**Who needs it and why**
- We service building sites and farms, and we build our own field equipment.
- Crews need a radio-controlled electric four-wheel load carrier. One person walks beside it and guides a tonne through places that a forklift can't reach.
- Volume: 50 a year.

**What it must do**
- Carry 1,000 kg, including a 1,200 x 800 mm pallet loaded from the rear over an edge no higher than 650 mm.
- Use our fleet's 72 V system with 8 kW of traction power. Reach 9 km/h on the level.
- Give 2.4 kN rated thrust. Simple tools bolt on at front and rear and take that force.
- Climb a 5 m ramp of 10 degrees fully laden, and park on it.
- Turn round inside a 9 m circle, measured over the bodywork.
- Keep all wheels on the ground with one front wheel on a 250 mm hump.
- Hold 3,000 N m at the steering when one laden wheel meets a 150 mm kerb.
- Draw loads aboard with a 9 kN rope pull.
- Work seven hours at 1 kW average, then recharge within 12 hours where there is no mains.

**Limits**
- It travels on our car trailers: at most 3.6 m long, 1.85 m wide, 1.5 m high and 950 kg ready for work, with lashing points at both ends.
- Outdoors all year: rain, mud, knocks.
- Lost radio or a pressed stop button cuts all drives and brakes the machine without software (EN ISO 13850).
- A dead machine can be freed by hand and towed at walking pace.

**Cost and making**
- Target: EUR 18,000 each in parts and labour, with almost no money for special tooling.
- We have a general fabrication and machine shop with a paint line. Local firms offer castings, forgings, mouldings, gears, heat treatment and electronics.

---

**What a tonne on a ramp asks for**

I take 800 kg for the machine, so it weighs 1,800 kg laden, or 17.7 kN. On 10 degrees the slope pulls back with 17.7 x sin 10° = 3.1 kN. Soft ground at 5% adds 0.9 kN, so the ramp needs about 4.0 kN for a few seconds. The 2.4 kN rated thrust is for steady work. The joint that carries the drive unit is sized for peak thrust, worked out below.

**A bed between the wheels, not above them**

A flat deck over all four wheels is the simplest frame. But these tyres stand 744 mm high, which already breaks the 650 mm loading edge. So the bed hangs low between two free rear wheels, with its floor at 534 mm. The front rises at 60 degrees into a gooseneck, and the whole drive unit sits under its nose. The floor is 1,000 x 1,440 mm and open at the rear.

Three 40 x 60 x 2 joists carry the 2.5 mm floor. Under an evenly loaded pallet, the middle one takes 9.81 x 380 / 1,200 = 3.1 kN over 800 mm. It bends at 3,100 x (1.0 / 4 - 0.8 / 8) = 465 N m, or about 80 N/mm². A full tonne on the middle of a single joist would pass yield, so loads must bear on at least two.

**Turning the whole axle**

Steered wheels on knuckles, as on a car, reach perhaps 35 degrees. With a 2,250 mm wheelbase, the outer mudguard then sweeps a circle of 9.6 m, which is too much. Turning the complete axle by 45 degrees puts the turning centre 2,250 / sin 45° = 3,182 mm from the steering axis. The mudguard's corner then sweeps a radius of 4.04 m, a circle of 8.1 m. It also lets me buy a plain rigid axle.

The unit turns on a four-point ball slewing ring with 106 teeth. A 17-tooth pinion on a 100:1 worm gearbox drives it. The 750 W motor gives 2.4 N m at 3,000 rpm. Through 624:1, at about half efficiency, that is 750 N m at the ring. Turning at a standstill on soft ground needs roughly 8 kN x 0.71 m x 0.1 = 570 N m, because the wheels roll in opposite directions. The 0.1 is twice the ramp's 5%, as the tyres also scrub. The worm locks itself, and a 500 N m slip clutch sets the holding torque: 500 x 106 / 17 = 3,118 N m. Steel blocks inside the ring stop it at 46 degrees.

**Letting the axle rock**

On a rigid frame a 250 mm hump would lift a wheel, and the open differential would then lose its thrust. Springing all four wheels costs more parts. Instead the drive unit sways 13 degrees each way on a fore-and-aft pin under the ring. Across the 1,420 mm track that gives 1,420 x sin 13° = 319 mm. Two motorcycle coil-overs steady it, and rubber buffers touch at 7 degrees. The sway takes the coil-overs from 322 to 376 mm between their eyes, and they allow 315 to 380. At full sway and about 30 degrees of lock, the front mudguard's rear corner passes the neck's strut with some 5 mm to spare, so a dented one has to be straightened. Welding errors can use that up too, so the corner must be cut back.

This joint also holds the drive unit upright in pitch. Peak thrust is 2,200 N m / 0.372 m = 5.9 kN at the ground, 900 mm below the pin, so the joint carries 5.3 kN m. The 40 mm pin of 42CrMo4 is fixed in a yoke under the ring, and the drive unit rocks on it in two bronze bushes whose middles are 120 mm apart. Each bush takes 44 kN at 37 N/mm², and the pin bends at about 140 N/mm². An emergency stop can load the joint harder, up to the front tyres' grip, and that case is still to be calculated. Two 8 mm tower plates carry the pin's sleeve down past the column to the main beam.

**One motor and a bought axle**

Two hub motors would need two inverters and separate brakes. A complete off-road axle brings its differential, discs and hand-operated freewheel hubs at catalogue price. Its 37:8 bevel pair and a 9:1 reducer give 41.6:1. The 3,000 rpm motor then turns the wheels at 72 rpm, or 10.1 km/h. Rated torque is 25.5 x 41.6 = 1,060 N m, less 15% for losses: 900 N m at both wheels together, which is 2.42 kN of thrust. Such gears usually lose about 10%.

A 60 N m spring-applied brake on the motor holds 60 x 41.6 / 0.372 = 6.7 kN, against 3.1 kN on the ramp. It works through the differential, so a spring-applied hydraulic unit also shuts both front callipers.

The reducer's screws pass through 14 mm holes, so it shifts 2 mm each way into line with the axle's pinion. A rubber disc takes up what is left.

**Rear axle and winch**

The rear axle is a 60 x 5 tube with welded stub axles of 42CrMo4 and trailer hubs. I allow 6 kN a wheel, acting 159 mm outside the outer hanger. That bends the tube at about 87 N/mm² and leaves room for knocks.

The winch stands at the rear of the deck. Its drum needs 9 kN x 0.03 m = 270 N m, which is its rating. A roller on the neck leads the rope aft along the bed.

**Energy within the trailer's limit**

Seven hours at 1 kW needs 7 kWh. The lithium iron phosphate battery holds 76.8 V x 105 Ah = 8.1 kWh and weighs 64 kg. Lead-acid shouldn't be drained below a fifth, so it would need 8.75 kWh. At 35 Wh/kg that is 250 kg, and the machine would come to 986 kg, over the limit. A suitcase generator on the right step feeds a 900 W charger, which fills the battery in about nine hours.

**Fifty a year without dies**

The cost target rules out castings and press tools of our own. Frames are sawn S355 hollow section and laser-cut plate, welded in jigs and powder coated. Most panels are folded from 2 mm DC01. Thin tube walls hold no thread, so screws go into rivet nuts. Panel slots and 2 mm gaps absorb welding errors. Most of what must be true is cut after welding: the ring's seats, the bores for pin, bushes and pinion, and the axle's screw holes.

**Cables across a turning joint**

Battery, inverter and traction motor all ride on the drive unit, so the 35 mm² cables never cross the steering. One 16 mm trunk cable rises through a plastic bush and the ring's bore into the spine. An acetal comb leads the motor cables past the battery. The 230 V side stays on the rear frame.

The stop button and the receiver's safety relay lie in series with the contactor and both brakes.

**Assembly and service**

The yoke goes on the ring, and the ring under the nose. Gearbox and pinion follow. The drive unit is built aside with its axle, motor and electrics, raised into the yoke and pinned. The battery slides in from the right, then come covers, rear panels, winch, generator and wheels. To take the battery out, both front wheels and walls must come off, as its bolts are reached from both sides.

**Check against the brief**

- Payload and pallet: met with the load spread. Above about 420 mm the neck leaves only the rear 1.2 m of floor free.
- Loading edge: met, 547 mm over the rear bar.
- 72 V and 8 kW: met. Speed: met by gearing, 10.1 km/h.
- Thrust: met, 2.42 kN. The end bars bend at about 100 N/mm² under it.
- Ramp: the drive has 5.9 kN for 4.0 kN. Grip is to be tested. Only 14 to 19% of the payload rests on the driven axle, so I estimate 6 kN on the front wheels during the climb. That needs a grip of 4.0 / 6 = 0.7, and wet ground may stop it. So it must climb in reverse: with the drive unit downhill, its wheels keep at least the 8 kN of level ground, and 4.0 / 8 = 0.5 is enough. Should wet ground give less, would the buyer accept cleated boards on the ramp? A driven rear axle is too heavy: with a motor and reducer like those in front it weighs 157 kg. In place of the present axle's 20 kg, it would take the 858 kg summed below to 995 kg, over the trailer's limit.
- Parking: missed on wet ground; on dry ground grip is to be tested. Brake torque is 2.2 times the need, but the rear wheels have no brakes. Nose uphill, the front wheels alone must find 3.1 / 6 = 0.5, so on wet ground a laden machine could slide into someone. The rear hubs need spring-applied brakes in the stop circuit, freed by hand for towing: four braked wheels need only tan 10° = 0.18, at the price of some mass. The rear wheels then carry 11.4 kN and hold 11.4 x tan 10° = 2.0 kN, or about 370 N m each. Still to be worked out are the brakes themselves, their room beside the hangers, and how their release crosses the steering.
- Turning circle: met, 8.1 m.
- Hump: met, 319 mm straight ahead. At full lock with the inner wheel on the hump the nose rises too, which uses up about 2 degrees of sway. That leaves about 260 mm; a sway of 12 degrees would leave about 240 and just miss. The margin is about 1 mm at the steel stops, so they must be trued to 13 degrees after welding.
- Steering hold: not shown. The clutch's nominal setting gives 3,118 N m, with little to spare, and clutches vary by more. Each must be set and proved to hold 3,000 x 17 / 106 = 481 N m. A harder blow slips the clutch.
- Rope pull: met, 9 kN, only on the drum's first layer, about 2 m of rope. Upper layers pull less: the second gives 270 / 0.036 = 7.5 kN, a miss, so the winch needs a longer drum or more torque. Led aft, the rope puts up to about 11 kN on the roller, and the neck member has yet to be checked for it. Unladen, the machine weighs only 7.8 kN, so a full pull drags it unless it is anchored; a proven anchor point isn't in the model yet.
- Seven hours: 8.1 kWh for 7 kWh, to be tested. Recharge: about nine hours, to be tested.
- Size: met, 3,261 mm over the bolt heads, 1,710 wide over the front hubs, 1,322 high.
- Mass: 800 kg is the design figure. A sum of the parts suggests 858 kg, so it must be weighed. Both are under 950.
- Lashing points: provided, strength to be tested.
- Weather and knocks: to be tested. Neither axle has bounce springs, so the tyres take the shocks.
- Stop function: wired without software, to be assessed against the standard.
- Dead towing: hubs, callipers and steering clutch are freed by hand, to be tested.
- Cost: not costed; parts and labour must be added up against the EUR 18,000 before release. The bought axle, stock tube and lack of dies serve it.

The model that follows still has unbraked rear wheels. I won't release it until they have their brakes and it has climbed and held the ramp in the wet.

design.py (build123d, millimetres) builds the pieces and their assembly, and ends with product, the parts list, where each made piece names the folder of its shop programs. Its other words: bodies: what moves as one, the first standing still; joins: how the copies of a body hold; joints: a tree, each at 0 in the pose drawn; stops: copies that meet at the end of a range; loops: pins that close a linkage; couples: gears, screws, belts and cables; rolls: how it runs on the floor; springs: their two ends; cables: drawn only; order: each copy with the way it comes from, and how far; show: about six seconds of the product at work; along: threaded on before the wire is fixed; bends: pressed aside as the other moves; carries: the load of its use; yearly: how many are made in a year; spec: the ratings, loads, sizes and flows of such a product; drives: what moves each axis; tools: tool points with their payload; unit: two parts of one bought reducer or screw. Part 1 of 5:

FILE: design.py
"""MK-750: a radio-controlled electric transporter. A gooseneck bed rides on two free wheels and on a drive module that turns and sways under its nose."""
from math import acos, atan, atan2, cos, degrees, hypot, pi, radians, sin, tan
from typing import NamedTuple

from build123d import *


X, Y, Z = Vector(1, 0, 0), Vector(0, 1, 0), Vector(0, 0, 1)  # forward, left, up; the rear axle is at x = 0
SIDES = (-1, 1)  # copy 1 of a pair is on the right, copy 2 on the left
UP = (Align.CENTER, Align.CENTER, Align.MIN)
DOWN = (Align.CENTER, Align.CENTER, Align.MAX)

# ---------------------------------------------------------------- main sizes
WHEELBASE, TRACK, HALF_WIDTH = 2250, 1420, 825
TYRE_R, TYRE_W, TREAD_DEPTH, TREAD_PITCHES = 372, 225, 13, 44  # 225/75 R16 mud tyre
RIM_R, RIM_W, RIM_LIP, RIM_FACE, RIM_DISC, RIM_BORE = 203, 165, 18, 20, 5, 108  # 6.5J x 16
STUD_CIRCLE, STUDS = 139.7, 5  # 5 x 139.7, M14 x 1.5
STEER, SWAY = 45, 13  # degrees each way

# Stock
SHEET, THICK_SHEET, STRIP, LUG, PLATE, SLAB = 2, 3, 4, 6, 8, 12
FOLD = 2 * SHEET  # what a square bend takes from each face
TUBE_R, VENT = 6, 4
NECK_TUBE, FRAME_TUBE, STEP_TUBE, RAIL_TUBE = (60, 80, 4), (60, 80, 3), (40, 80, 3), (60, 40, 3)  # width, depth, wall
MODULE_TUBE, HEAVY_TUBE, JOIST_TUBE, SMALL_TUBE = (80, 40, 3), (60, 80, 5), (40, 60, 2), (40, 40, 3)
SILL_TUBE, PACKER_TUBE = (80, 40, 4), (80, 80, 4)  # equally wide, so that the packer bears on the webs of the module's sill
LEDGE_ANGLE, STEP_ANGLE, ACETAL = (30, 30, 3), (25, 25, 3), 8
CLEAR = {3: 3.4, 4: 4.5, 6: 6.6, 8: 9, 10: 11, 12: 13.5}
PITCH = {6: 1, 8: 1.25, 10: 1.5, 12: 1.75}
CLINCH_HOLE = 8.7  # self-clinching nut M6
PANEL_GAP, PANEL_SLOT, PANEL_LIP, LIP_SCREW = 2, 11, 34, 18  # allowance for the welded frames: to each tube, and in the screws' slots; a lip, and its screws from the tube's edge
RIVET_NUT = {6: (9, 12, 14), 8: (11, 14, 16)}  # countersunk: hole, head, and length once set

# Bed and steps
SIDE, SIDE_MID, SIDE_IN = 560, 530, 500
BED_REAR, BED_FRONT, BED_LOW, BED_TOP = -350, 1190, 460, 540
BED_MID = (BED_LOW + BED_TOP) / 2
JOISTS = (0, 380, 760)
FLOOR, FLOOR_TOP = 2.5, BED_TOP - TUBE_R
FLOOR_DRAIN = (600, 480, 20)  # x, y, diameter; passes the tail lamp's lead
STEP_REAR, STEP_OUT, STEP_CHAMFER, TREAD_TOP = 462, 750, 45, BED_TOP + THICK_SHEET
STEP_LEDGE_ENDS = (520, 1130)
RAIL_LOW, RAIL_TOP = 815, 855
BRACE_TOP, BRACE_LEAN = 310, 64
GRID, GRID_PITCH = 45, 65  # square holes of grilles and treads
GRILLE_MARGIN = (52, 32, 26)  # the holes are cut off this far from the brace, the strut and the sill

# Neck
LEAN, DECK_LOW, DECK_TOP = 60, 1160, 1240
DECK_MID = (DECK_LOW + DECK_TOP) / 2
REAR_STRUT_FOOT, DECK_CORNER, DECK_TAPER = 658, 1918, 55
NECK_MEMBER_Z, TRAY_REAR, TRAY_FRONT, TRAY_IN = 1045, 1210, 1830, 250
SPINE_LOW, SPINE_MID, SPINE_REAR, SPINE_FRONT, SPINE_HALF = 1020, 1060, 1400, 2355, 30
CHEEK_OUT = SPINE_HALF + LUG
CHEEK_OUTLINE = ((1210, 1240), (2472, 1240), (2488, 1222), (2488, 1122), (2362, 1020), (2161, 1020), (2090, 1088), (2056, 1088), (2010, 1133), (1560, 1133), (1482, 1020), (1285, 1020), (1150, 1160), (1210, 1160))
CHEEK_HOLE, CHEEK_PITCH = 14, 40
CHEEK_ROWS = ((1314, 1150, 13), (1994, 1150, 5), (2074, 1110, 4), (2308, 1070, 3), (2308, 1110, 3), (2348, 1150, 2), (2457, 1130, 1), (2457, 1170, 1), (2457, 1210, 1))  # first x, z, count
CHEEK_SLOTS = (1295, 1404, 1513, 1622, 1731, 1950, 2345)
CHEEK_WEBS = (1454, 1860, 2234, 2290)  # over the spine's rear end, and in line with the deck's front members and braces
SLEEVE_AT, SLEEVE_D, SLEEVE_WALL, SLEEVE_LONG = (1345, 1064), 54, 4, 84
PANEL_Y, PANEL_FLANGE = 550, 34
EAR_OUTLINE = ((976, 1322), (1194, 1322), (1238, 1225), (1238, 1162), (1014, 1078), (926, 1086), (876, 1160))
EAR_BOLTS = ((1064, 1200), (1192, 1200), (998, 1126))

# Rear mudguards, lamps and bars
GUARD_REAR, GUARD_FLAP, GUARD_KNEE, GUARD_IN, LIP = -370, 190, 598, 515, 25
TAIL_LAMP_AT, LAMP_GUARD_Y, LAMP_GUARD_SCREWS, LAMP_GUARD_FOOT = (675, 720), (566, 780), (586, 760), -222
FLAP_RETURN, LAMP_GUARD_TAB, LAMP_GUARD_TAB_Z = 55, 32, 663
BAR_REAR, BAR_FRONT, BAR_Z, BAR_HALF, BAR_HIGH = -570, 2672, 497, 565, 100
BAR_DEEP, BAR_FOLD = 50, 520  # its flanges, and where the lashing loops begin
HORN_Y, HORN_Z, BAR_BOLTS = 465, 511, (37, 16)  # bolts to each side of a horn, and above and below the bar's middle

# Rear axle
BEAM_D, BEAM_WALL, BEAM_HALF, HANGER_Y = 60, 5, 625, (509, 551)
STUB_SPIGOT, STUB_COLLAR, STUB_SEAL_D, STUB_SHOULDER, STUB_END, STUB_THREAD, SPLIT_PIN_AT = 50, 10, 50, 37, 136, 20, 129.5  # lengths from the beam's end
INNER_BEARING, OUTER_BEARING = (35, 72, 18.25, 15), (25, 52, 16.25, 13)  # 30207 and 30205: bore, outside, width, width of the cup
OUTER_CUP_AT, STUB_FILLET = 91, 1.5
STUB_NUT_AT = OUTER_CUP_AT + OUTER_BEARING[2]
RUNNING, CUP_GRIP = 0.02, 0.04  # off the shaft under a bearing's inner ring, and off the hub's bore round its cup

# Steering
MODULE_M, RING_TEETH, PINION_TEETH, BACKLASH = 3, 106, 17, 0.3
RING_LOW, RING_TOP, INNER_LOW, INNER_TOP, RACE_R, RING_BORE = 955, 1003, 963, 1008, 124, 172
FLANGE, RING_SPIGOT, SPIGOT_PLAY = 12, 3, 0.1  # each ring has a seat that is faced after welding, and a spigot in its bore
RING_TOOLING, YOKE_TOOLING = (130, 30), (110, 160)  # four holes in each flange, by which it is held for milling
INNER_BOLT_R, OUTER_BOLT_R, RING_FLANGE_R, YOKE_R = 106, 142, 124, 155
PINION_AZIMUTH, PINION_FACE, PINION_NECK, PINION_FILLET, PINION_SHAFT, PINION_LOW = 144, 48, 35, 2, 28, 955
PINION_BUSH, HOUSING_D, BELL_D, BELL_WALL, BELL_MOUTH = (39, 30), 50, 68, 3, 20  # wrapped bush 35 x 39 x 30, its housing, and the guard round the pinion
GEARBOX_LOW, GEARBOX_HIGH, GEARBOX_HALF, WORM_OFFSET, WORM_RATIO = 1058, 100, 86, 75, 100  # worm gearbox size 075
GEARBOX_BOLTS = [(s * x, y) for x, y in ((38, -59), (69, -14)) for s in SIDES]
STEERING_FACE, STEERING_LONG, STEERING_SQUARE, DRIVER_LONG = GEARBOX_HALF + 14, 168, 86, 60  # its motor, with the driver on its tail
PINION_LONG = GEARBOX_LOW + GEARBOX_HIGH - 1 - PINION_LOW
KEY, MOTOR_KEY, KEY_DEPTH, KEYWAY_DEEP = (80, 8, 7), (50, 8, 7), 4, 3.3  # DIN 6885 A: the pinion's key, the motor's, and their depth in shaft and hub
PINION_KEY_AT, PINION_TAP = 152, (20, 26)  # M8 in the end: depth of thread and of hole
LEVER_R, LEVER_AZIMUTH, SENSOR_Z, SENSOR_ANCHOR, BALL_FOOT = 210, 80, 1030, (1594, 195), 19
SENSOR_STROKE, SENSOR_IN = 350, 184  # and how much of it lies inward; 25 is left over at each stop
TRUNK_D, TRUNK_HOLE, TRUNK_ENTRY = 16, 25, (1760, 1072)
TRUNK_R, TRUNK_AZIMUTH, TRUNK_BUSH = 45, 138, (50, 55, 14, 63, 2)  # its way through the yoke; the bush's bore, outside, length and flange
STEER_STOP, STOP_R, STOP_BAR, STOP_WEDGE = STEER + 1, 55, 35, 20  # steel blocks inside the ring, with faces that point at its axis
LEAD_HOLE = 12  # for a grommet

# Sway joint
SWAY_Z, PIN_D, PIN_HALF, PIN_PLAY = 900, 40, 103, 0.05
BOSS_D, BOSS_IN, BOSS_LONG, YOKE_PLATE_X, SPRING_PIN_AT, SPRING_PIN_D = 56, 75.5, 32, 78, 95, 8
SLEEVE_OUT, SLEEVE_BORE, SLEEVE_HALF, BUSH_LONG, BUSH_FLANGE, BUSH_GRIP = 64, 48, 70, 25, 5, 0.07
YOKE_LOW = RING_LOW - FLANGE
BEAM_LOW, BEAM_TOP, COLUMN_TOP, COLUMN_DRAIN, TOWER_HALF = 530, 610, 860, 8, 52
BUFFER, BUFFER_STUD, BUFFER_Y, BUFFER_TOUCH = (50, 30), (10, 28), 96, 7  # a buffer lies flat on the yoke from this sway on
HARD_STOP_Y = (112, 130)  # the tower plates meet the yoke here once it is squeezed by 10
EYE_RISE, EYE_GAP, UPPER_EYE_Y, LOWER_EYE_Y = 33, 26, 150, 370
DAMPER_OPEN, DAMPER_STROKE = 380, 65  # between the eyes when fully out; the sway takes 322 to 376
WELD_FIT = 0.4  # a laser-cut hole over the round that is welded into it

# Drive module
MOD_OUT, MOD_MID, MOD_IN, MOD_TOP, MOD_UNDER = 575, 535, 495, 850, 810
MOD_REAR, MOD_FRONT, MOD_LEAN, LEG_FOOT = 1778, 2630, 75, 366
POST_X, SILL_Z, CHANNEL = 2580, 510, (2135, 2375)
GUSSET_HALF, GUSSET_RIM, GUSSET_LOW, GUSSET_PLAY = 62, 14, 442, 1  # half width on the sill, rim round the main beam, lower end on the packer, and play over the beam
COVER_HALF, COVER_SEAM, COVER_DROP, NOSE_CHAMFER, NOSE_LOW, NOSE_RETURN, LEDGE_Y = 493, 1797, 100, 32, 568, 24, 480
LEDGE_ENDS, COVER_SCREWS = (1835, 2595), (1855, 2030, 2400, 2575)
NOSE_SLOTS, NOSE_SLOT_PITCH, NOSE_SLOT, NOSE_SLOT_AT = 13, 27.5, (7, 128), (258, 653)
WING_LIP, WING_KNEE, WING_IN, WALL_LOW = 45, 622, 518, 480
REAR_PANEL_BACK, REAR_PANEL_LOW = 50, 365
HOOD_HALF, HOOD_TOP, HOOD_LOW, HOOD_DEEP, HOOD_SLOTS, HOOD_SLOT_PITCH = 208, 790, 374, 215, 8, 42
HEAD_LAMP_AT, LAMP_FEET, LAMP_LEAD = (2588, 715), 186, (2515, 785)
ISOLATOR_AT, AERIAL_AT, STOP_AT = (2470, 400), (2473, 247), (2095, 300)
ISOLATOR_FLANGE, SWITCH_PLATE_TOP = (72, 116, 10), MOD_TOP - SHEET - LEDGE_ANGLE[2]
REST_Y, REST_Z, REST_BOLTS = 405, 550, 26

# Drive line
DIFF_Y, PINION_Y, AXLE_RATIO, STAGE_RATIO, AXLE_PAD, AXLE_BOLTS = 180, 150, 37 / 8, 3, 420, (116, 44)
DRIVE_PLATE_X, MOTOR_Y, MOTOR_Z, MOTOR_LONG, MOTOR_SQUARE = 1822, 70, 560, 264, 200
MOTOR_SPIGOT, MOTOR_SPIGOT_HIGH, MOTOR_CIRCLE, MOTOR_FLANGE, MOTOR_SHAFT, MOTOR_KEY_AT = 180, 4, 215, 12, (28, 60), 32  # IEC B5 flange FF215
FAN, FAN_AT, SHROUD_R = (120, 38), -195, 103  # the motor's fan, and its place along the motor
REDUCER_FLANGE, REDUCER_HOLE, REDUCER_WASHER = (284, 220, 20), 14, (10.5, 28, 4)  # the reducer shifts 2 each way, into line with the axle's pinion
REDUCER_BOLTS = ((-125, -90), (-125, 90), (125, 90), (125, -12))  # the last lies above the gear case and the drive stay
OUTPUT_D, OUTPUT_KEY, DRIVE_FLANGE_X, DRIVE_HUB, DRIVE_FLANGE_D, DRIVE_HUB_D, DISC, DISC_CIRCLE = 45, (56, 14, 9), 1938, 48, 130, 70, 20, 104
OUTPUT_KEY_DEPTH, OUTPUT_KEYWAY_DEEP = 5.5, 3.8  # DIN 6885, in shaft and hub
FLANGE_LONG = DRIVE_HUB + SLAB
BRAKE_D, BRAKE_LONG, BRAKE_CIRCLE, BRAKE_BORE, BRAKE_LEAD = 165, 66.3, 145, 30, (97, 35)
BATTERY_X, BATTERY, BATTERY_FOOT = 2040, (176, 860, 245), 447
EQUIPMENT_X, TRAY_WIDE, TRAY_HALF, EAR_X = 2460, 196, 540, 73
TRAY_TOP = BEAM_LOW + THICK_SHEET
BOARD, BOARD_RISE, BOARD_PLUGS, PLUG_PITCH = (84, 172, 1.6), 26, 8, 18
COMB_SLEEVE, COMB_WASHER = (6.3, 10, ACETAL), (6.4, 12, 1.6)  # bore, outside, length; the screws bear on steel, as acetal would creep
PHASES, PHASE_LANE, SIGNAL_LANE = {"U": 725, "V": 700, "W": 675}, 455, 474  # the height of each phase cable, and the y at which cables pass the battery's left end
STOP_LANE, SIGNAL_Z, ENCODER_Z, TRUNK_Z, COMB_Z = 440, 630, 654, 665, 570
POWER_D, DRIVE_D, CHARGE_D, ENCODER_D, FEED_D, SIGNAL_D, PIPE_D, EARTH_D = 11, 9, 8, 7, 6, 5, 4.75, 4
GLANDS = {7: (15, 12), 10: (21, 20), 17: (33, 28)}  # M12, M16 and M25: the thickest cable, size across and length
EARTH_PALM, EARTH_REACH, EARTH_TUBE = 1.7, 18, 5.5  # ring terminal 6 mm2, M6
BOARD_HOLES = ((-36, -80), (-36, 80), (36, -80), (36, 80), (-22, 0))

# Accessories
GENERATOR_AT, GENERATOR, HOOP_Z, HOOP_HIGH = (956, -672), (408, 206, 395), 655, 30
GENERATOR_OUTLET = (42, 192)  # y and z of its socket
GENERATOR_LEAD = (1186, TREAD_TOP + GENERATOR_OUTLET[1])  # x and z where its lead passes the neck panel
CHARGER, CHARGER_Z, CHARGER_STUDS, STUD = (280, 170, 46), 740, (304, 110), (6, 16)  # flat, inside the right neck panel
WINCH_X, WINCH_FOOT, WINCH_RISE, DRUM_R, WINCH_BOLTS, HOOK_TOP = 1090, 1174, 55, 30, (64, 94), 1140
WINCH_RIB_Y, WINCH_RIB_DEEP, ROPE_D = 70, 45, 6
HAWSE, HAWSE_THROAT, HAWSE_LIP = (48, 114, 20), (16, 54), 12
ROLLER_D, ROLLER_ROOT, ROLLER_SLEEVE, ROLLER_AHEAD, ROLLER_DOWN = 70, 50, (10.2, 20, 52), 58, 25  # on the neck member


# ---------------------------------------------------------------- lines and places worked out from the sizes
def slope(angle):
    """Up along a tube that leans by this angle from the forward direction."""
    return Vector(cos(radians(angle)), 0, sin(radians(angle)))


def ahead(angle):
    """Out of the front face of such a tube."""
    return slope(angle - 90)


def polar(radius, angle):
    return radius * cos(radians(angle)), radius * sin(radians(angle))


def front_strut(z, y=SIDE_MID):
    return Vector(BED_FRONT - NECK_TUBE[1] / 2 / sin(radians(LEAN)) + (z - BED_TOP) / tan(radians(LEAN)), y, z)


def rear_strut(z, y=SIDE_MID):
    return Vector(REAR_STRUT_FOOT + (z - BED_TOP) / tan(radians(LEAN)), y, z)


def brace_back(z, y=SIDE_MID):
    return Vector(BRACE_TOP + (RAIL_LOW - z) / tan(radians(BRACE_LEAN)), y, z)


def leg_back(z, y=MOD_MID):
    return Vector(MOD_REAR - (MOD_TOP - z) / tan(radians(MOD_LEAN)), y, z)


def other_side(v):
    return Vector(v.X, -v.Y, v.Z)


STRUT_HALF = NECK_TUBE[1] / 2 / sin(radians(LEAN))  # half a strut, measured level
BRACE_WIDE = RAIL_TUBE[1] / sin(radians(BRACE_LEAN))
LEG_WIDE = MODULE_TUBE[1] / sin(radians(MOD_LEAN))
BRACE_AHEAD, LEG_AHEAD, STRUT_AHEAD = ahead(180 - BRACE_LEAN), ahead(MOD_LEAN), ahead(LEAN)
PIVOT = Vector(WHEELBASE, 0, 0)
PINION_AT = PIVOT + Vector(*polar(MODULE_M * (RING_TEETH + PINION_TEETH) / 2, PINION_AZIMUTH))
LEVER_TIP = PIVOT + Vector(*polar(LEVER_R, LEVER_AZIMUTH), SENSOR_Z)
ANCHOR = Vector(*SENSOR_ANCHOR, SENSOR_Z)
SENSOR_LONG = (LEVER_TIP - ANCHOR).length
UPPER_EYE, LOWER_EYE = Vector(WHEELBASE, UPPER_EYE_Y, YOKE_LOW - EYE_RISE), Vector(WHEELBASE, LOWER_EYE_Y, BEAM_TOP + EYE_RISE)
DAMPER_LONG, SPRING_TOP, SPRING_END = (LOWER_EYE - UPPER_EYE).length, 135, 52
OUTPUT_AT = Vector(PINION_Y - MOTOR_Y, TYRE_R - MOTOR_Z)  # the reducer's output, from its input
REDUCER_X = DRIVE_PLATE_X + PLATE
DISC_X = DRIVE_FLANGE_X + FLANGE_LONG
WING_REAR = leg_back(MOD_UNDER).X + LEG_WIDE
HOOD_CORNER = leg_back(HOOD_TOP, 0) - X * (REAR_PANEL_BACK + HOOD_DEEP / sin(radians(MOD_LEAN)))
HOOD_HEEL = leg_back(HOOD_LOW, 0) - X * REAR_PANEL_BACK - LEG_AHEAD * HOOD_DEEP
HOOD_ROOF, HOOD_BACK = HOOD_DEEP / sin(radians(MOD_LEAN)), (HOOD_CORNER - HOOD_HEEL).length
JUNCTION_AT = Vector(ANCHOR.X, 112, SENSOR_Z + BALL_FOOT + PLATE)
JUNCTION, JUNCTION_EARS = (110, 136, 46), [(s * 66, -s * 56) for s in SIDES]
CHARGER_AT = Plane((rear_strut(CHARGER_Z, SHEET - PANEL_Y) + front_strut(CHARGER_Z, SHEET - PANEL_Y)) / 2, slope(LEAN), Y)
ROLLER_AT = rear_strut(NECK_MEMBER_Z, 0) + STRUT_AHEAD * ROLLER_AHEAD - slope(LEAN) * ROLLER_DOWN
HAWSE_AT = Vector(WINCH_X - WINCH_BOLTS[0] / 2, 0, WINCH_FOOT - LUG)
TRUNK_AT = Vector(polar(TRUNK_R, TRUNK_AZIMUTH))
FRAME_EARTH = front_strut(860, -SIDE_IN) + STRUT_AHEAD * 20
COMB_X, COMB_CLAMP = WHEELBASE + HEAVY_TUBE[0] / 2, ACETAL + COMB_WASHER[2]


def frame_at(origin, z=Z, x=None):
    """A place whose own z points along z."""
    return Plane(origin=Vector(origin), x_dir=x or (Y if abs(Vector(z).X) > 0.99 else X - Vector(z) * Vector(z).X), z_dir=z).location


def upright(x=0, y=0, z=0):
    """For a flat piece drawn in side view: its x and y are the product's x and z, and its thickness runs toward the right."""
    return frame_at((x, y, z), -Y, X)


def across(x=0, y=0, z=0):
    """For a piece drawn in front view: its x and y are the product's y and z, and its own z points forward."""
    return frame_at((x, y, z), X, Y)


class Member(NamedTuple):
    """A length of tube along its own x, with the mitre and bevel of each end."""
    section: tuple
    length: float
    start: tuple
    end: tuple
    places: list


def member(section, a, b, up=Z, start=None, end=None, pair=None, shifts=(Vector(),)):
    """A tube from a to b on its centre line; start and end are the normals of its cuts. pair: the right-hand copy is "shifted" across, or "turned" over."""
    a, b = Vector(a), Vector(b)
    plane = Plane(a, b - a, up)
    cuts = [(0, 0) if n is None else tuple(round(-degrees(atan(n.dot(v) / n.dot(plane.x_dir))), 3) for v in (plane.y_dir, plane.z_dir)) for n in (start, end)]
    places = [Pos(shift) * plane.location for shift in shifts]
    if pair:
        places = [Pos(shift) * Plane(other_side(a), other_side(b - a), other_side(up) * (-1 if pair == "turned" else 1)).location for shift in shifts] + places
    return Member(section, (b - a).length, *cuts, places)


def hands(*names):
    return [f"{side} {name}" for name in names for side in ("Right", "Left")]


def drilled_by_hand(name, tube):
    """A pair that is sawn alike, and drilled as a right and a left one."""
    return {hand: tube._replace(places=[place]) for hand, place in zip(hands(name), tube.places)}


def mitre(a, b, c):
    """The normal of the cut where two tubes meet at b."""
    return (Vector(b) - Vector(a)).normalized() + (Vector(c) - Vector(b)).normalized()


CHAMFER_RUN = STEP_CHAMFER + STEP_TUBE[0] / 2 * tan(radians(22.5))
STEP_LINE = [Vector(x, y, BED_MID) for x, y in ((STEP_REAR + 20, SIDE), (STEP_REAR + 20, STEP_OUT - 20), (BED_FRONT - CHAMFER_RUN, STEP_OUT - 20), (BED_FRONT - 20, STEP_OUT - CHAMFER_RUN), (BED_FRONT - 20, CHAMFER_RUN - STEP_OUT))]
BED_CORNER = Vector(BED_REAR + 30, SIDE_MID, BED_MID)
RAIL_CORNER = Vector(BED_REAR + 20, SIDE_MID, (RAIL_LOW + RAIL_TOP) / 2)
DECK_LINE = [rear_strut(BED_TOP), rear_strut(DECK_MID), Vector(DECK_CORNER, SIDE_MID, DECK_MID), Vector(DECK_CORNER + (SIDE_MID - CHEEK_OUT) / tan(radians(DECK_TAPER)), CHEEK_OUT, DECK_MID)]
MOD_LINE = [leg_back(LEG_FOOT) + LEG_AHEAD * 20, leg_back(MOD_TOP - 20) + X * LEG_WIDE / 2, Vector(MOD_FRONT, MOD_MID, MOD_TOP - 20)]
POST_FOOT = Vector(POST_X, MOD_MID, SILL_Z)
DRIVE_PLATE_HALF = 220

TUBES = {
    "Sill": member(FRAME_TUBE, BED_CORNER, (BED_FRONT - STEP_TUBE[0], SIDE_MID, BED_MID), start=X + Y, pair="turned"),
    "Rear member": member(FRAME_TUBE, other_side(BED_CORNER), BED_CORNER, start=Y - X, end=X + Y),
    "Joist": member(JOIST_TUBE, (0, -SIDE_IN, FLOOR_TOP - FLOOR - 30), (0, SIDE_IN, FLOOR_TOP - FLOOR - 30), shifts=[X * x for x in JOISTS]),
    "Front member": member(STEP_TUBE, STEP_LINE[3], STEP_LINE[4], start=mitre(*STEP_LINE[2:5]), end=other_side(mitre(*STEP_LINE[2:5]))),
    "Step end": member(STEP_TUBE, *STEP_LINE[:2], end=mitre(*STEP_LINE[:3]), pair="turned"),
    "Step side": member(STEP_TUBE, *STEP_LINE[1:3], start=mitre(*STEP_LINE[:3]), end=mitre(*STEP_LINE[1:4]), pair="turned"),
    "Step corner": member(STEP_TUBE, *STEP_LINE[2:4], start=mitre(*STEP_LINE[1:4]), end=mitre(*STEP_LINE[2:5]), pair="turned"),
    **drilled_by_hand("bed post", member(RAIL_TUBE, (RAIL_CORNER.X, SIDE_MID, BED_TOP), RAIL_CORNER, -X, end=X + Z, pair="shifted")),
    "Bed rail": member(RAIL_TUBE, RAIL_CORNER, rear_strut(RAIL_CORNER.Z) - X * STRUT_HALF, start=X + Z, end=STRUT_AHEAD, pair="shifted"),
    "Bed brace": member(RAIL_TUBE, brace_back(BED_TOP) + X * BRACE_WIDE / 2, brace_back(RAIL_LOW) + X * BRACE_WIDE / 2, BRACE_AHEAD, Z, Z, "shifted"),
    **drilled_by_hand("front strut", member(NECK_TUBE, front_strut(BED_TOP), front_strut(DECK_LOW), STRUT_AHEAD, Z, Z, "shifted")),
    **drilled_by_hand("rear strut", member(NECK_TUBE, *DECK_LINE[:2], -STRUT_AHEAD, Z, mitre(*DECK_LINE[:3]), "shifted")),
    "Neck member": member(STEP_TUBE, rear_strut(NECK_MEMBER_Z, -SIDE_IN), rear_strut(NECK_MEMBER_Z, SIDE_IN), slope(LEAN)),
    "Left deck rail": member(NECK_TUBE, *DECK_LINE[1:3], start=mitre(*DECK_LINE[:3]), end=mitre(*DECK_LINE[1:])),
    "Right deck rail": member(NECK_TUBE, *map(other_side, DECK_LINE[1:3]), start=mitre(*DECK_LINE[:3]), end=other_side(mitre(*DECK_LINE[1:]))),
    "Deck brace": member(FRAME_TUBE, *DECK_LINE[2:], start=mitre(*DECK_LINE[1:]), end=Y, pair="turned"),
    "Deck rear member": member(FRAME_TUBE, (TRAY_REAR - 30, -SIDE_IN, DECK_MID), (TRAY_REAR - 30, SIDE_IN, DECK_MID)),
    "Deck front member": member(FRAME_TUBE, (TRAY_FRONT + 30, CHEEK_OUT, DECK_MID), (TRAY_FRONT + 30, SIDE_IN, DECK_MID), pair="turned"),
    "Spine": member(NECK_TUBE, (SPINE_REAR, 0, SPINE_MID), (SPINE_FRONT, 0, SPINE_MID)),
    "Rear horn": member(SMALL_TUBE, (BAR_REAR + PLATE, HORN_Y, HORN_Z), (BED_REAR, HORN_Y, HORN_Z), pair="shifted"),
    "Module rail": member(MODULE_TUBE, *MOD_LINE[1:], start=mitre(*MOD_LINE), pair="shifted"),
    "Module leg": member(MODULE_TUBE, *MOD_LINE[:2], LEG_AHEAD, end=mitre(*MOD_LINE), pair="shifted"),
    "Module sill": member(SILL_TUBE, leg_back(SILL_Z) + X * LEG_WIDE, POST_FOOT, start=LEG_AHEAD, end=X + Z, pair="shifted"),
    "Module post": member(MODULE_TUBE, POST_FOOT, (POST_X, MOD_MID, MOD_UNDER), -X, start=X + Z, pair="shifted"),
    "Nose member": member(STEP_TUBE, (POST_X, -MOD_IN, SILL_Z + 15), (POST_X, MOD_IN, SILL_Z + 15)),
    "Upper member": member(SMALL_TUBE, (DRIVE_PLATE_X - 20, -MOD_IN, MOD_TOP - SHEET - 20), (DRIVE_PLATE_X - 20, MOD_IN, MOD_TOP - SHEET - 20)),
    "Drive stay": member(SMALL_TUBE, (DRIVE_PLATE_X - 20, DRIVE_PLATE_HALF - 35, SILL_Z), (DRIVE_PLATE_X - 20, MOD_IN, SILL_Z), pair="shifted"),
    "Main beam": member(HEAVY_TUBE, (WHEELBASE, 5 - MOD_OUT, BEAM_LOW + 40), (WHEELBASE, MOD_OUT - 5, BEAM_LOW + 40)),
    "Column": member(HEAVY_TUBE, (WHEELBASE, 0, BEAM_TOP), (WHEELBASE, 0, COLUMN_TOP), Y),
    "Axle packer": member(PACKER_TUBE, (WHEELBASE, MOD_MID, AXLE_PAD + SLAB), (WHEELBASE, MOD_MID, SILL_Z - 20), X, pair="shifted"),
    "Front horn": member(SMALL_TUBE, (POST_X + 20, HORN_Y, HORN_Z), (BAR_FRONT - PLATE, HORN_Y, HORN_Z), pair="shifted"),
}


# ---------------------------------------------------------------- where the screws sit: the middle of the face under the head, and the way the head looks
def seats(way, *points):
    return [(Vector(p), way) for p in points]


def both(way, *points):
    return [(other_side(Vector(p)), other_side(way)) for p in points] + seats(way, *points)


def four(x, y):
    return [(i * x / 2, j * y / 2) for i in SIDES for j in SIDES]


def deeper(some, depth):
    """The same seats on the far face of the work, looking the other way: for nuts."""
    return [(p - way * depth, -way) for p, way in some]


UNITS = {  # on the equipment tray: y, length, width, height, screws at each end, terminals on top
    "Brake unit": (-410, 124, 110, 110, 2, {"coil": (-45, 35), "left": (-45, -10), "right": (-45, -35)}),
    "Winch driver": (-315, 124, 60, 45, 1, {"CAN": (-45, 0), "supply": (-14, 0), "motor": (36, 0)}),
    "Control box": (-180, 124, 190, 55, 2, {}),
    "Converter": (-45, 124, 60, 45, 1, {"out": (-40, -10), "in": (15, -18)}),
    "Fuse box": (45, 124, 100, 50, 1, {"trunk": (-42, 32), "board": (-52, -40), "CAN": (-45, -16), "supply": (-14, -36), "converter": (15, 5), "motor": (36, -36), "right lamp": (55, -10),
                                       "left lamp": (55, 35), "plus": (-20, 2), "switched": (20, 35), "minus": (0, 35)}),
    "Fuse holder": (122, 124, 36, 35, 1, {"in": (-40, 0), "out": (30, 0)}),
    "Contactor": (183, 66, 66, 75, 1, {"in": (-20, -8), "out": (20, -8), "coil": (15, 18)}),
    "Inverter": (335, 124, 220, 85, 2, {"minus": (-40, -80), "plus": (20, -70), "U": (-50, -45), "V": (-50, -5), "W": (-50, 35), "encoder": (45, 85), "CAN": (48, -98), "battery": (-50, -102)}),
}
SOCKET = 12  # height of a terminal
LEADS = {"trunk": TRUNK_D, "supply": DRIVE_D, "motor": DRIVE_D, "winch": DRIVE_D, "charger": CHARGE_D, "mains": CHARGE_D}  # those that are thicker than a signal lead
TRUNK_Y = UNITS["Fuse box"][0] + UNITS["Fuse box"][5]["trunk"][1]


def gland_size(name):
    """Size across and length of the gland for the named lead."""
    return next(size for thickest, size in GLANDS.items() if LEADS.get(name, SIGNAL_D) <= thickest)


def unit_seats(name):
    y, _, width, _, count, _ = UNITS[name]
    return seats(Z, *[(EQUIPMENT_X + s * EAR_X, y + dy, TRAY_TOP + THICK_SHEET) for s in SIDES for dy in ((0,) if count == 1 else (15 - width / 2, width / 2 - 15))])


SCREWS = {
    "Rear mudguard screw": both(-Z, *[(x, SIDE_MID, RAIL_LOW - SHEET) for x in (-240, 0, 240)]) + both(-BRACE_AHEAD, *[brace_back(z) - BRACE_AHEAD * SHEET for z in (750, 670)]),
    "Rear wall screw": both(Y, (RAIL_CORNER.X, SIDE + SHEET, 590), *[(x, SIDE + SHEET, BED_MID) for x in (-200, 130, 400)]),
    "Flap screw": both(Y, *[(RAIL_CORNER.X, SIDE + 2 * SHEET, z) for z in (650, 745)]),
    "Lamp guard screw": both(Z, *[(LAMP_GUARD_FOOT - 13, y, RAIL_LOW + SHEET) for y in LAMP_GUARD_SCREWS]),
    "Guard tab screw": both(X, *[(GUARD_REAR + SHEET, y, LAMP_GUARD_TAB_Z) for y in LAMP_GUARD_SCREWS]),
    "Tail lamp screw": both(X, *[(GUARD_REAR + SHEET, TAIL_LAMP_AT[0] + dy, TAIL_LAMP_AT[1]) for dy in (-62, 14)]),
    "Grille screw": both(-Z, *[(x, SIDE_MID, RAIL_LOW - SHEET) for x in (520, 590)]) + both(BRACE_AHEAD, brace_back(710) + X * BRACE_WIDE + BRACE_AHEAD * SHEET),
    "Neck panel screw": both(-Y, *[strut(z, SIDE_IN - SHEET) + STRUT_AHEAD * s * (NECK_TUBE[1] / 2 - LIP_SCREW) for strut, s, heights in ((rear_strut, 1, (640, 900)), (front_strut, -1, (600, 1080))) for z in heights]),
    "Tread screw": both(Z, *[(x, y, TREAD_TOP) for x, y in ((STEP_REAR + 20, 600), (STEP_REAR + 20, 685), (640, STEP_OUT - 20), (875, STEP_OUT - 20), (1110, STEP_OUT - 20), (BED_FRONT - 20, 600), (BED_FRONT - 20, 665))]),
    "Deck tray screw": both(Z, *[(x, y, DECK_TOP + SHEET) for x in (TRAY_REAR - LIP_SCREW, TRAY_FRONT + LIP_SCREW) for y in (300, 450)]),
    "Ear bolt": both(Y, *[(x, SIDE + STRIP, z) for x, z in EAR_BOLTS]),
    "Hoop bolt": seats(-Y, front_strut(HOOP_Z, -SIDE - STRIP), rear_strut(HOOP_Z, -SIDE - STRIP) - X * 6),
    "Rear bar bolt": both(-X, *[(BAR_REAR - STRIP, HORN_Y + dy, BAR_Z + dz) for dy, dz in four(2 * BAR_BOLTS[0], 2 * BAR_BOLTS[1])]),
    "Front bar bolt": both(X, *[(BAR_FRONT + STRIP, HORN_Y + dy, BAR_Z + dz) for dy, dz in four(2 * BAR_BOLTS[0], 2 * BAR_BOLTS[1])]),
    "Winch bolt": seats(-Z, *[(WINCH_X + WINCH_BOLTS[0] / 2, s * WINCH_BOLTS[1] / 2, HAWSE_AT.Z) for s in SIDES]),
    "Hawse screw": seats(-Z, *[HAWSE_AT + Vector(0, s * WINCH_BOLTS[1] / 2, -HAWSE[2]) for s in SIDES]),
    "Roller bolt": seats(-Y, ROLLER_AT - Y * (ROLLER_SLEEVE[2] / 2 + LUG)),
    "Inner ring screw": both(Z, *[PIVOT + Vector(*polar(INNER_BOLT_R, 90 + 22.5 * (k - 2.5)), SPINE_LOW) for k in range(6)]),
    "Outer ring screw": seats(-Z, *[PIVOT + Vector(*polar(OUTER_BOLT_R, 15 + 30 * k), YOKE_LOW) for k in range(12)]),
    "Lever screw": seats(Z, *[PIVOT + Vector(*polar(OUTER_BOLT_R, a), RING_TOP + PLATE) for a in (45, 75)]),
    "Gearbox screw": seats(Z, *[PINION_AT + Vector(dx, dy, GEARBOX_LOW + GEARBOX_HIGH - 8) for dx, dy in GEARBOX_BOLTS]),
    "Pinion screw": seats(Z, PINION_AT + Z * (GEARBOX_LOW + GEARBOX_HIGH + STRIP)),
    "Lever bolt": seats(Z, LEVER_TIP + Z * 6),
    "Anchor bolt": seats(-Z, ANCHOR - Z * 6),
    "Junction screw": seats(Z, *[JUNCTION_AT + Vector(dx, dy, THICK_SHEET) for dx, dy in JUNCTION_EARS]),
    "Upper damper bolt": both(X, UPPER_EYE + X * (EYE_GAP / 2 + LUG)),
    "Lower damper bolt": both(X, LOWER_EYE + X * (EYE_GAP / 2 + LUG)),
    "Axle bolt": both(-Z, *[(WHEELBASE + dx, MOD_MID + dy, AXLE_PAD - 15) for dx, dy in four(*AXLE_BOLTS)]),
    "Reducer screw": seats(-X, *[(DRIVE_PLATE_X - REDUCER_WASHER[2], MOTOR_Y + dy, MOTOR_Z + dz) for dy, dz in REDUCER_BOLTS]),
    "Motor screw": seats(-X, *[Vector(REDUCER_X - MOTOR_FLANGE, MOTOR_Y, MOTOR_Z) + Vector(0, *polar(MOTOR_CIRCLE / 2, 45 + 90 * k)) for k in range(4)]),
    "Brake screw": seats(-X, *[Vector(REDUCER_X - MOTOR_LONG - BRAKE_LONG, MOTOR_Y, MOTOR_Z) + Vector(0, *polar(BRAKE_CIRCLE / 2, 60 + 120 * k)) for k in range(3)]),
    "Output screw": seats(X, (DISC_X + LUG, PINION_Y, TYRE_R)),
    "Flange screw": seats(-X, *[(DISC_X - SLAB, PINION_Y + s * DISC_CIRCLE / 2, TYRE_R) for s in SIDES]),
    "Coupling screw": seats(X, *[(DISC_X + DISC + SLAB, PINION_Y, TYRE_R + s * DISC_CIRCLE / 2) for s in SIDES]),
    "Battery bolt": both(Z, *[(BATTERY_X + s * 55, BATTERY_FOOT, TRAY_TOP + STRIP) for s in SIDES]),
    "Equipment screw": [seat for name in UNITS for seat in unit_seats(name)],
    "Board screw": seats(Z, *[(EQUIPMENT_X + dx, UNITS["Control box"][0] + dy, TRAY_TOP + BOARD_RISE + BOARD[2]) for dx, dy in BOARD_HOLES]),
    "Lid screw": seats(Z, *[(EQUIPMENT_X + dx, UNITS["Control box"][0] + dy, TRAY_TOP + UNITS["Control box"][3] + THICK_SHEET) for dx, dy in four(110, 176)]),
    "Front mudguard screw": both(-Z, *[(x, MOD_MID, MOD_UNDER - SHEET) for x in (1900, 2120, 2480)]) + both(LEG_AHEAD, *[leg_back(z) + X * LEG_WIDE + LEG_AHEAD * SHEET for z in (760, 660)]),
    "Front wall screw": both(Y, *[(POST_X, MOD_OUT + SHEET, z) for z in (640, 745)], *[(x, MOD_OUT + SHEET, SILL_Z) for x in (1830, 2130, 2500)]),
    "Cap bolt": both(X, *[(MOD_FRONT + THICK_SHEET, MOD_MID + s * 21, 788) for s in SIDES]),
    "Head lamp screw": both(-Z, *[(HEAD_LAMP_AT[0], HEAD_LAMP_AT[1] + s * LAMP_FEET / 2, MOD_UNDER - SHEET) for s in SIDES]),
    "Top cover screw": both(Z, *[(x, LEDGE_Y, MOD_TOP) for x in COVER_SCREWS[:2]]),
    "Front cover screw": both(Z, *[(x, LEDGE_Y, MOD_TOP) for x in COVER_SCREWS[2:]]),
    "Rest screw": both(X, *[(POST_X + 20 + THICK_SHEET, REST_Y + s * REST_BOLTS / 2, REST_Z) for s in SIDES]),
    "Rear panel screw": both(Y, *[leg_back(z, MOD_IN + SHEET) - LEG_AHEAD * 15 for z in (425, 600, 775)]),
    "Hood screw": both(Y, *[HOOD_CORNER + Vector(x, HOOD_HALF + SHEET, -14) for x in (75, 165)], *[HOOD_HEEL + Y * (HOOD_HALF + SHEET) + LEG_AHEAD * d + slope(MOD_LEAN) * 14 for d in (80, 165)]),
    "Isolator screw": seats(Z, *[(ISOLATOR_AT[0], ISOLATOR_AT[1] + s * 46, SWITCH_PLATE_TOP + ISOLATOR_FLANGE[2]) for s in SIDES]),
    "Comb screw": seats(X, *[(COMB_X + COMB_CLAMP, y, COMB_Z) for y in (STOP_LANE, SIGNAL_LANE)], *[(COMB_X + COMB_CLAMP, TRUNK_Y, COMB_Z + dz) for dz in (0, 24)]),
    "Frame earth screw": seats(Y, FRAME_EARTH + Y * EARTH_PALM),
}
GROMMETS = {
    "Neck grommet": seats(-Y, (GENERATOR_LEAD[0], -PANEL_Y, GENERATOR_LEAD[1])),
    "Wall grommet": both(Y, (LAMP_LEAD[0], MOD_OUT + SHEET, LAMP_LEAD[1])),
    "Mudguard grommet": both(Z, (*HEAD_LAMP_AT, MOD_UNDER)),
    "Floor grommet": both(Z, (*FLOOR_DRAIN[:2], FLOOR_TOP)),
    "Trunk grommet": seats(Y, (TRUNK_ENTRY[0], SPINE_HALF, TRUNK_ENTRY[1])) + seats(-Z, (WHEELBASE, 0, SPINE_LOW)),
}
GROMMET_SIZES = {**dict.fromkeys(GROMMETS, (LEAD_HOLE, 8, SHEET, 16)), "Floor grommet": (FLOOR_DRAIN[2], 15, FLOOR, 25), "Trunk grommet": (TRUNK_HOLE, 19, NECK_TUBE[2], 31)}  # hole, bore, panel, flange
NUTS = {
    "Upper damper nut": deeper(SCREWS["Upper damper bolt"], EYE_GAP + 2 * LUG),
    "Lower damper nut": deeper(SCREWS["Lower damper bolt"], EYE_GAP + 2 * LUG),
    "Roller nut": deeper(SCREWS["Roller bolt"], ROLLER_SLEEVE[2] + 2 * LUG),
    "Charger nut": seats(Y, *[CHARGER_AT.from_local_coords((dx, dy, THICK_SHEET)) for dx, dy in four(*CHARGER_STUDS)]),
    "Lamp guard nut": deeper(SCREWS["Lamp guard screw"], 2 * SHEET),
    "Guard tab nut": deeper(SCREWS["Guard tab screw"], 2 * SHEET),
    "Cap nut": deeper(SCREWS["Cap bolt"], THICK_SHEET + SHEET),
    "Hood nut": deeper(SCREWS["Hood screw"], 2 * SHEET),
}
LOCK_NUTS = {"Upper damper nut": 10, "Lower damper nut": 10, "Roller nut": 10, "Charger nut": 6}  # the others are clinch nuts
RIVETED = {  # screws that go into rivet nuts, as walls this thin hold no thread: what they clamp, and the pieces behind it
    "Frame rivet nut": {"Rear mudguard screw": (SHEET, "Bed rail", "Bed brace"), "Grille screw": (SHEET, "Bed rail", "Bed brace"), "Rear wall screw": (SHEET, "Sill", *hands("bed post")), "Flap screw": (2 * SHEET, *hands("bed post")),
                        "Neck panel screw": (SHEET, *hands("front strut", "rear strut")), "Tread screw": (THICK_SHEET, "Step end", "Step side", "Front member"), "Deck tray screw": (SHEET, "Deck rear member", "Deck front member"),
                        "Frame earth screw": (EARTH_PALM, "Right front strut")},
    "Neck rivet nut": {"Ear bolt": (STRIP, *hands("deck rail", "rear strut")), "Hoop bolt": (STRIP, "Right front strut", "Right rear strut")},
    "Module rivet nut": {"Front mudguard screw": (SHEET, "Module rail", "Module leg"), "Front wall screw": (SHEET, "Module sill", "Module post"), "Top cover screw": (SHEET, "Ledge"), "Front cover screw": (SHEET, "Ledge"),
                         "Rest screw": (THICK_SHEET, "Nose member"), "Rear panel screw": (SHEET, "Panel strip"), "Comb screw": (COMB_CLAMP, "Main beam"), "Battery bolt": (STRIP, "Battery tray"),
                         "Equipment screw": (THICK_SHEET, "Equipment tray")},
}
RIVET_NUT_D = {"Frame rivet nut": 6, "Neck rivet nut": 8, "Module rivet nut": 6}
RIVET_NUTS = {name: [(point - way * clamped, way) for screws, (clamped, *_) in kinds.items() for point, way in SCREWS[screws]] for name, kinds in RIVETED.items()}

# ---------------------------------------------------------------- the place of each copy
REAR_WHEELS = [frame_at((0, s * TRACK / 2, TYRE_R), Y * s, slope(46)) for s in SIDES]
FRONT_WHEELS = [frame_at((WHEELBASE, s * TRACK / 2, TYRE_R), Y * s, Z) for s in SIDES]
STUBS = [frame_at((0, s * BEAM_HALF, TYRE_R), Y * s, X) for s in SIDES]
DAMPERS = [frame_at(a, (b - a).normalized(), X) for a, b in ((other_side(UPPER_EYE), other_side(LOWER_EYE)), (UPPER_EYE, LOWER_EYE))]
FLIP = Rot(180, 0, 0)
AXLE, MOTOR = Pos(WHEELBASE, 0, TYRE_R), across(REDUCER_X, MOTOR_Y, MOTOR_Z)
GEARBOX = Pos(PINION_AT + Z * GEARBOX_LOW)
PINION_TURN = PINION_AZIMUTH + 180 + (180 + RING_TEETH * PINION_AZIMUTH) % 360 / PINION_TEETH  # a gap faces each tooth of the ring
SENSOR = frame_at(ANCHOR, Z, LEVER_TIP - ANCHOR)
CONTROL_BOX = Pos(EQUIPMENT_X, UNITS["Control box"][0], TRAY_TOP)
GENERATOR_PLACE = Pos(*GENERATOR_AT, TREAD_TOP)
WORM = GEARBOX * across(0, WORM_OFFSET, GEARBOX_HIGH / 2)
STEERING_DRIVER = WORM * Pos(0, 0, -STEERING_FACE - STEERING_LONG) * FLIP
BUFFERS = [Pos(WHEELBASE, 0, SWAY_Z) * Rot(-s * BUFFER_TOUCH, 0, 0) * Pos(0, s * BUFFER_Y, YOKE_LOW - SWAY_Z - BUFFER[1]) for s in SIDES]


def steering_stop(angle, z):
    """The place of a stop block, so many degrees from the side opposite the trunk cable."""
    return Pos(WHEELBASE, 0, z) * Rot(0, 0, TRUNK_AZIMUTH + 90 + angle) * Pos(0, STOP_R, 0)


def handed(name, origin):
    return {f"Right {name}": [Pos(other_side(Vector(origin)))], f"Left {name}": [Pos(Vector(origin))]}


AT = {
    **{name: tube.places for name, tube in TUBES.items()},
    **{name: [frame_at(p, way) for p, way in some] for name, some in {**SCREWS, **NUTS, **RIVET_NUTS, **GROMMETS}.items()},
    "Bed floor": [Pos(0, 0, FLOOR_TOP - FLOOR)],
    "Step ledge": [frame_at((sum(STEP_LEDGE_ENDS) / 2, s * SIDE, BED_TOP), -Z, X * -s) for s in SIDES],
    "Axle beam": [frame_at((0, 0, TYRE_R), Y, X)],
    "Hanger": [upright(0, s * y + LUG / 2, TYRE_R) for s in SIDES for y in HANGER_Y],
    "Stub axle": STUBS,
    "Rear horn plate": [across(BAR_REAR, s * HORN_Y, BAR_Z) for s in SIDES],
    "Front horn plate": [across(BAR_FRONT - PLATE, s * HORN_Y, BAR_Z) for s in SIDES],
    "Rear bar": [frame_at((BAR_REAR, 0, BAR_Z), -X, -Y)],
    "Front bar": [across(BAR_FRONT, 0, BAR_Z)],
    "Cheek": [upright(WHEELBASE, y, SPINE_LOW) for y in (-SPINE_HALF, CHEEK_OUT)],
    "Cheek sleeve": [frame_at((SLEEVE_AT[0], 0, SLEEVE_AT[1]), Y, X)],
    "Cheek web": [across(x - PLATE / 2, 0, SPINE_LOW + NECK_TUBE[1]) for x in CHEEK_WEBS],
    "Ring flange": [Pos(WHEELBASE, 0, INNER_TOP)],
    "Neck stop": [steering_stop(0, INNER_TOP - RING_SPIGOT - STOP_BAR / 2)],
    "Gearbox bracket": [Pos(PINION_AT + Z * (GEARBOX_LOW - SLAB))],
    "Pinion housing": [Pos(PINION_AT + Z * PINION_LOW) * Rot(0, 0, PINION_AZIMUTH + 180)],
    "Sensor bracket": [Pos(ANCHOR + Z * BALL_FOOT)],
    "Winch plate": [Pos(WINCH_X, 0, WINCH_FOOT - LUG)],
    "Winch rib": [upright(TRAY_REAR - FRAME_TUBE[0], s * WINCH_RIB_Y + PLATE / 2, DECK_LOW) for s in SIDES],
    "Roller lug": [frame_at(ROLLER_AT + Y * y, -Y, STRUT_AHEAD) for y in (-ROLLER_SLEEVE[2] / 2, ROLLER_SLEEVE[2] / 2 + LUG)],
    "Ear plate": [upright(DECK_LINE[1].X, y, DECK_MID) for y in (-SIDE, SIDE + STRIP)],
    **handed("rear mudguard", (0, SIDE, RAIL_LOW)),
    "Rear wall": [upright(0, y, RAIL_LOW) for y in (-SIDE, SIDE + SHEET)],
    **handed("lamp guard", (GUARD_REAR, LAMP_GUARD_Y[0], RAIL_LOW)),
    **handed("grille", (BRACE_TOP, PANEL_Y, RAIL_LOW)),
    **handed("neck panel", (REAR_STRUT_FOOT, PANEL_Y, BED_TOP)),
    "Tread": [Pos(STEP_REAR, -SIDE, TREAD_TOP) * FLIP, Pos(STEP_REAR, SIDE, BED_TOP)],
    "Deck tray": [Pos((TRAY_REAR + TRAY_FRONT) / 2, s * (TRAY_IN + SIDE_IN) / 2, DECK_LOW) for s in SIDES],
    "Hoop": [Pos(GENERATOR_AT[0], -SIDE, HOOP_Z)],
    "Tail lamp": [frame_at((GUARD_REAR, s * TAIL_LAMP_AT[0], TAIL_LAMP_AT[1]), -X, Y * s) for s in SIDES],
    **{name: [GENERATOR_PLACE] for name in ("Generator", "Generator front", "Generator cap", "Generator knob", "Generator starter")},
    "Winch": [Pos(WINCH_X, 0, WINCH_FOOT)],
    "Winch drum": [frame_at((WINCH_X, 0, WINCH_FOOT + WINCH_RISE), Y, X)],
    "Hook": [upright(WINCH_X - DRUM_R, 0, HOOK_TOP)],
    "Hawse": [Pos(HAWSE_AT)],
    "Rope roller": [frame_at(ROLLER_AT, Y, X)],
    "Roller sleeve": [frame_at(ROLLER_AT - Y * ROLLER_SLEEVE[2] / 2, Y, X)],
    "Junction box": [Pos(JUNCTION_AT)],
    "Charger": [CHARGER_AT.location],
    "Charger stud": [CHARGER_AT.location * Pos(dx, dy, -SHEET) for dx, dy in four(*CHARGER_STUDS)],
    "Frame earth lug": [frame_at(FRAME_EARTH, Y, -slope(LEAN))],
    # wheels
    "Tyre": REAR_WHEELS + FRONT_WHEELS,
    "Rim": REAR_WHEELS + FRONT_WHEELS,
    "Wheel nut": [wheel * Pos(*polar(STUD_CIRCLE / 2, 72 * k), RIM_FACE + RIM_DISC) for wheel in REAR_WHEELS + FRONT_WHEELS for k in range(STUDS)],
    "Rear hub": REAR_WHEELS,
    "Hub cap": REAR_WHEELS,
    "Hub seal": [stub * Pos(0, 0, STUB_SHOULDER - 11) for stub in STUBS],

    **{name: [stub * Pos(0, 0, STUB_SHOULDER + INNER_BEARING[2]) * FLIP for stub in STUBS] for name in ("Inner cup", "Inner cone")},
    **{name: [stub * Pos(0, 0, OUTER_CUP_AT) for stub in STUBS] for name in ("Outer cup", "Outer cone")},
    "Stub washer": [stub * Pos(0, 0, STUB_NUT_AT) for stub in STUBS],
    "Castle nut": [stub * Pos(0, 0, STUB_NUT_AT + 3) for stub in STUBS],
    "Split pin": [stub * Pos(0, 0, SPLIT_PIN_AT) * Rot(0, 90, 0) for stub in STUBS],
    # steering and sway
    "Inner ring": [Pos(WHEELBASE, 0, RING_LOW)],
    "Toothed ring": [Pos(WHEELBASE, 0, RING_LOW)],
    "Steering gearbox": [GEARBOX],
    "Steering motor": [WORM * Pos(0, 0, -STEERING_FACE) * FLIP],
    "Steering driver": [STEERING_DRIVER],
    "Worm": [WORM],
    "Worm wheel": [GEARBOX * Rot(0, 0, PINION_TURN)],
    "Steering pinion": [Pos(PINION_AT + Z * PINION_LOW) * Rot(0, 0, PINION_TURN)],
    "Pinion bush": [Pos(PINION_AT + Z * INNER_TOP)],
    "Pinion key": [Pos(PINION_AT + Z * PINION_LOW) * Rot(0, 0, PINION_TURN) * frame_at((PINION_SHAFT / 2 - KEY_DEPTH, 0, PINION_KEY_AT), X, Z)],
    "Pinion washer": [GEARBOX * Pos(0, 0, GEARBOX_HIGH)],
    "Sensor lever": [Pos(WHEELBASE, 0, RING_TOP)],
    "Sensor body": [SENSOR],
    "Sensor rod": [SENSOR * Pos(SENSOR_LONG, 0, 0)],
    "Sensor ball": [Pos(ANCHOR) * FLIP, Pos(LEVER_TIP)],
    "Yoke flange": [Pos(WHEELBASE, 0, YOKE_LOW)],
    "Yoke stop": [steering_stop(s * (STEER_STOP + 2 * STOP_WEDGE), RING_LOW + RING_SPIGOT + STOP_BAR / 2) for s in SIDES],
    "Trunk bush": [Pos(PIVOT + TRUNK_AT + Z * (RING_LOW + RING_SPIGOT))],
    "Yoke plate": [across(WHEELBASE + x, 0, SWAY_Z) for x in (-YOKE_PLATE_X - PLATE, YOKE_PLATE_X)],
    "Front boss": [across(WHEELBASE + BOSS_IN, 0, SWAY_Z)],
    "Rear boss": [frame_at((WHEELBASE - BOSS_IN, 0, SWAY_Z), -X, Y)],
    "Sway pin": [across(WHEELBASE, 0, SWAY_Z)],
    "Spring pin": [frame_at((WHEELBASE - SPRING_PIN_AT, 0, SWAY_Z), Y, X)],
    "Grease nipple": [across(WHEELBASE + PIN_HALF, 0, SWAY_Z)],
    "Upper lug": [frame_at((WHEELBASE + x - s * LUG / 2, s * UPPER_EYE_Y, UPPER_EYE.Z), X * s, Y * s) for s in SIDES for x in (-(EYE_GAP + LUG) / 2, (EYE_GAP + LUG) / 2)],
    "Lower lug": [frame_at((WHEELBASE + x - s * LUG / 2, s * LOWER_EYE_Y, LOWER_EYE.Z), X * s, Y * -s) for s in SIDES for x in (-(EYE_GAP + LUG) / 2, (EYE_GAP + LUG) / 2)],
    "Damper body": DAMPERS,
    "Damper rod": DAMPERS,
    "Damper spring": [damper * Pos(0, 0, SPRING_TOP) for damper in DAMPERS],
    # module frame
    "Beam gusset": [upright(WHEELBASE, y, BEAM_LOW) for y in (LUG - MOD_IN, MOD_IN)],
    "Tower plate": [across(WHEELBASE + x, 0, SWAY_Z) for x in (-30 - PLATE, 30)],
    "Column cap": [Pos(WHEELBASE, 0, COLUMN_TOP)],
    "Sway sleeve": [across(WHEELBASE, 0, SWAY_Z)],
    "Sway bush": [frame_at((WHEELBASE + s * SLEEVE_HALF, 0, SWAY_Z), X * s, Y) for s in SIDES],
    "Buffer pad": [place * Pos(0, 0, -PLATE) for place in BUFFERS],
    "Buffer": BUFFERS,
    "Axle seat": [Pos(WHEELBASE, s * MOD_MID, AXLE_PAD) for s in SIDES],
    "Drive plate": [MOTOR * Pos(0, 0, -PLATE)],
    "Rail cap": [across(MOD_FRONT, s * MOD_MID, MOD_TOP) for s in SIDES],
    "Ledge": [frame_at((sum(LEDGE_ENDS) / 2, s * MOD_IN, MOD_TOP - SHEET), -Z, X * s) for s in SIDES],
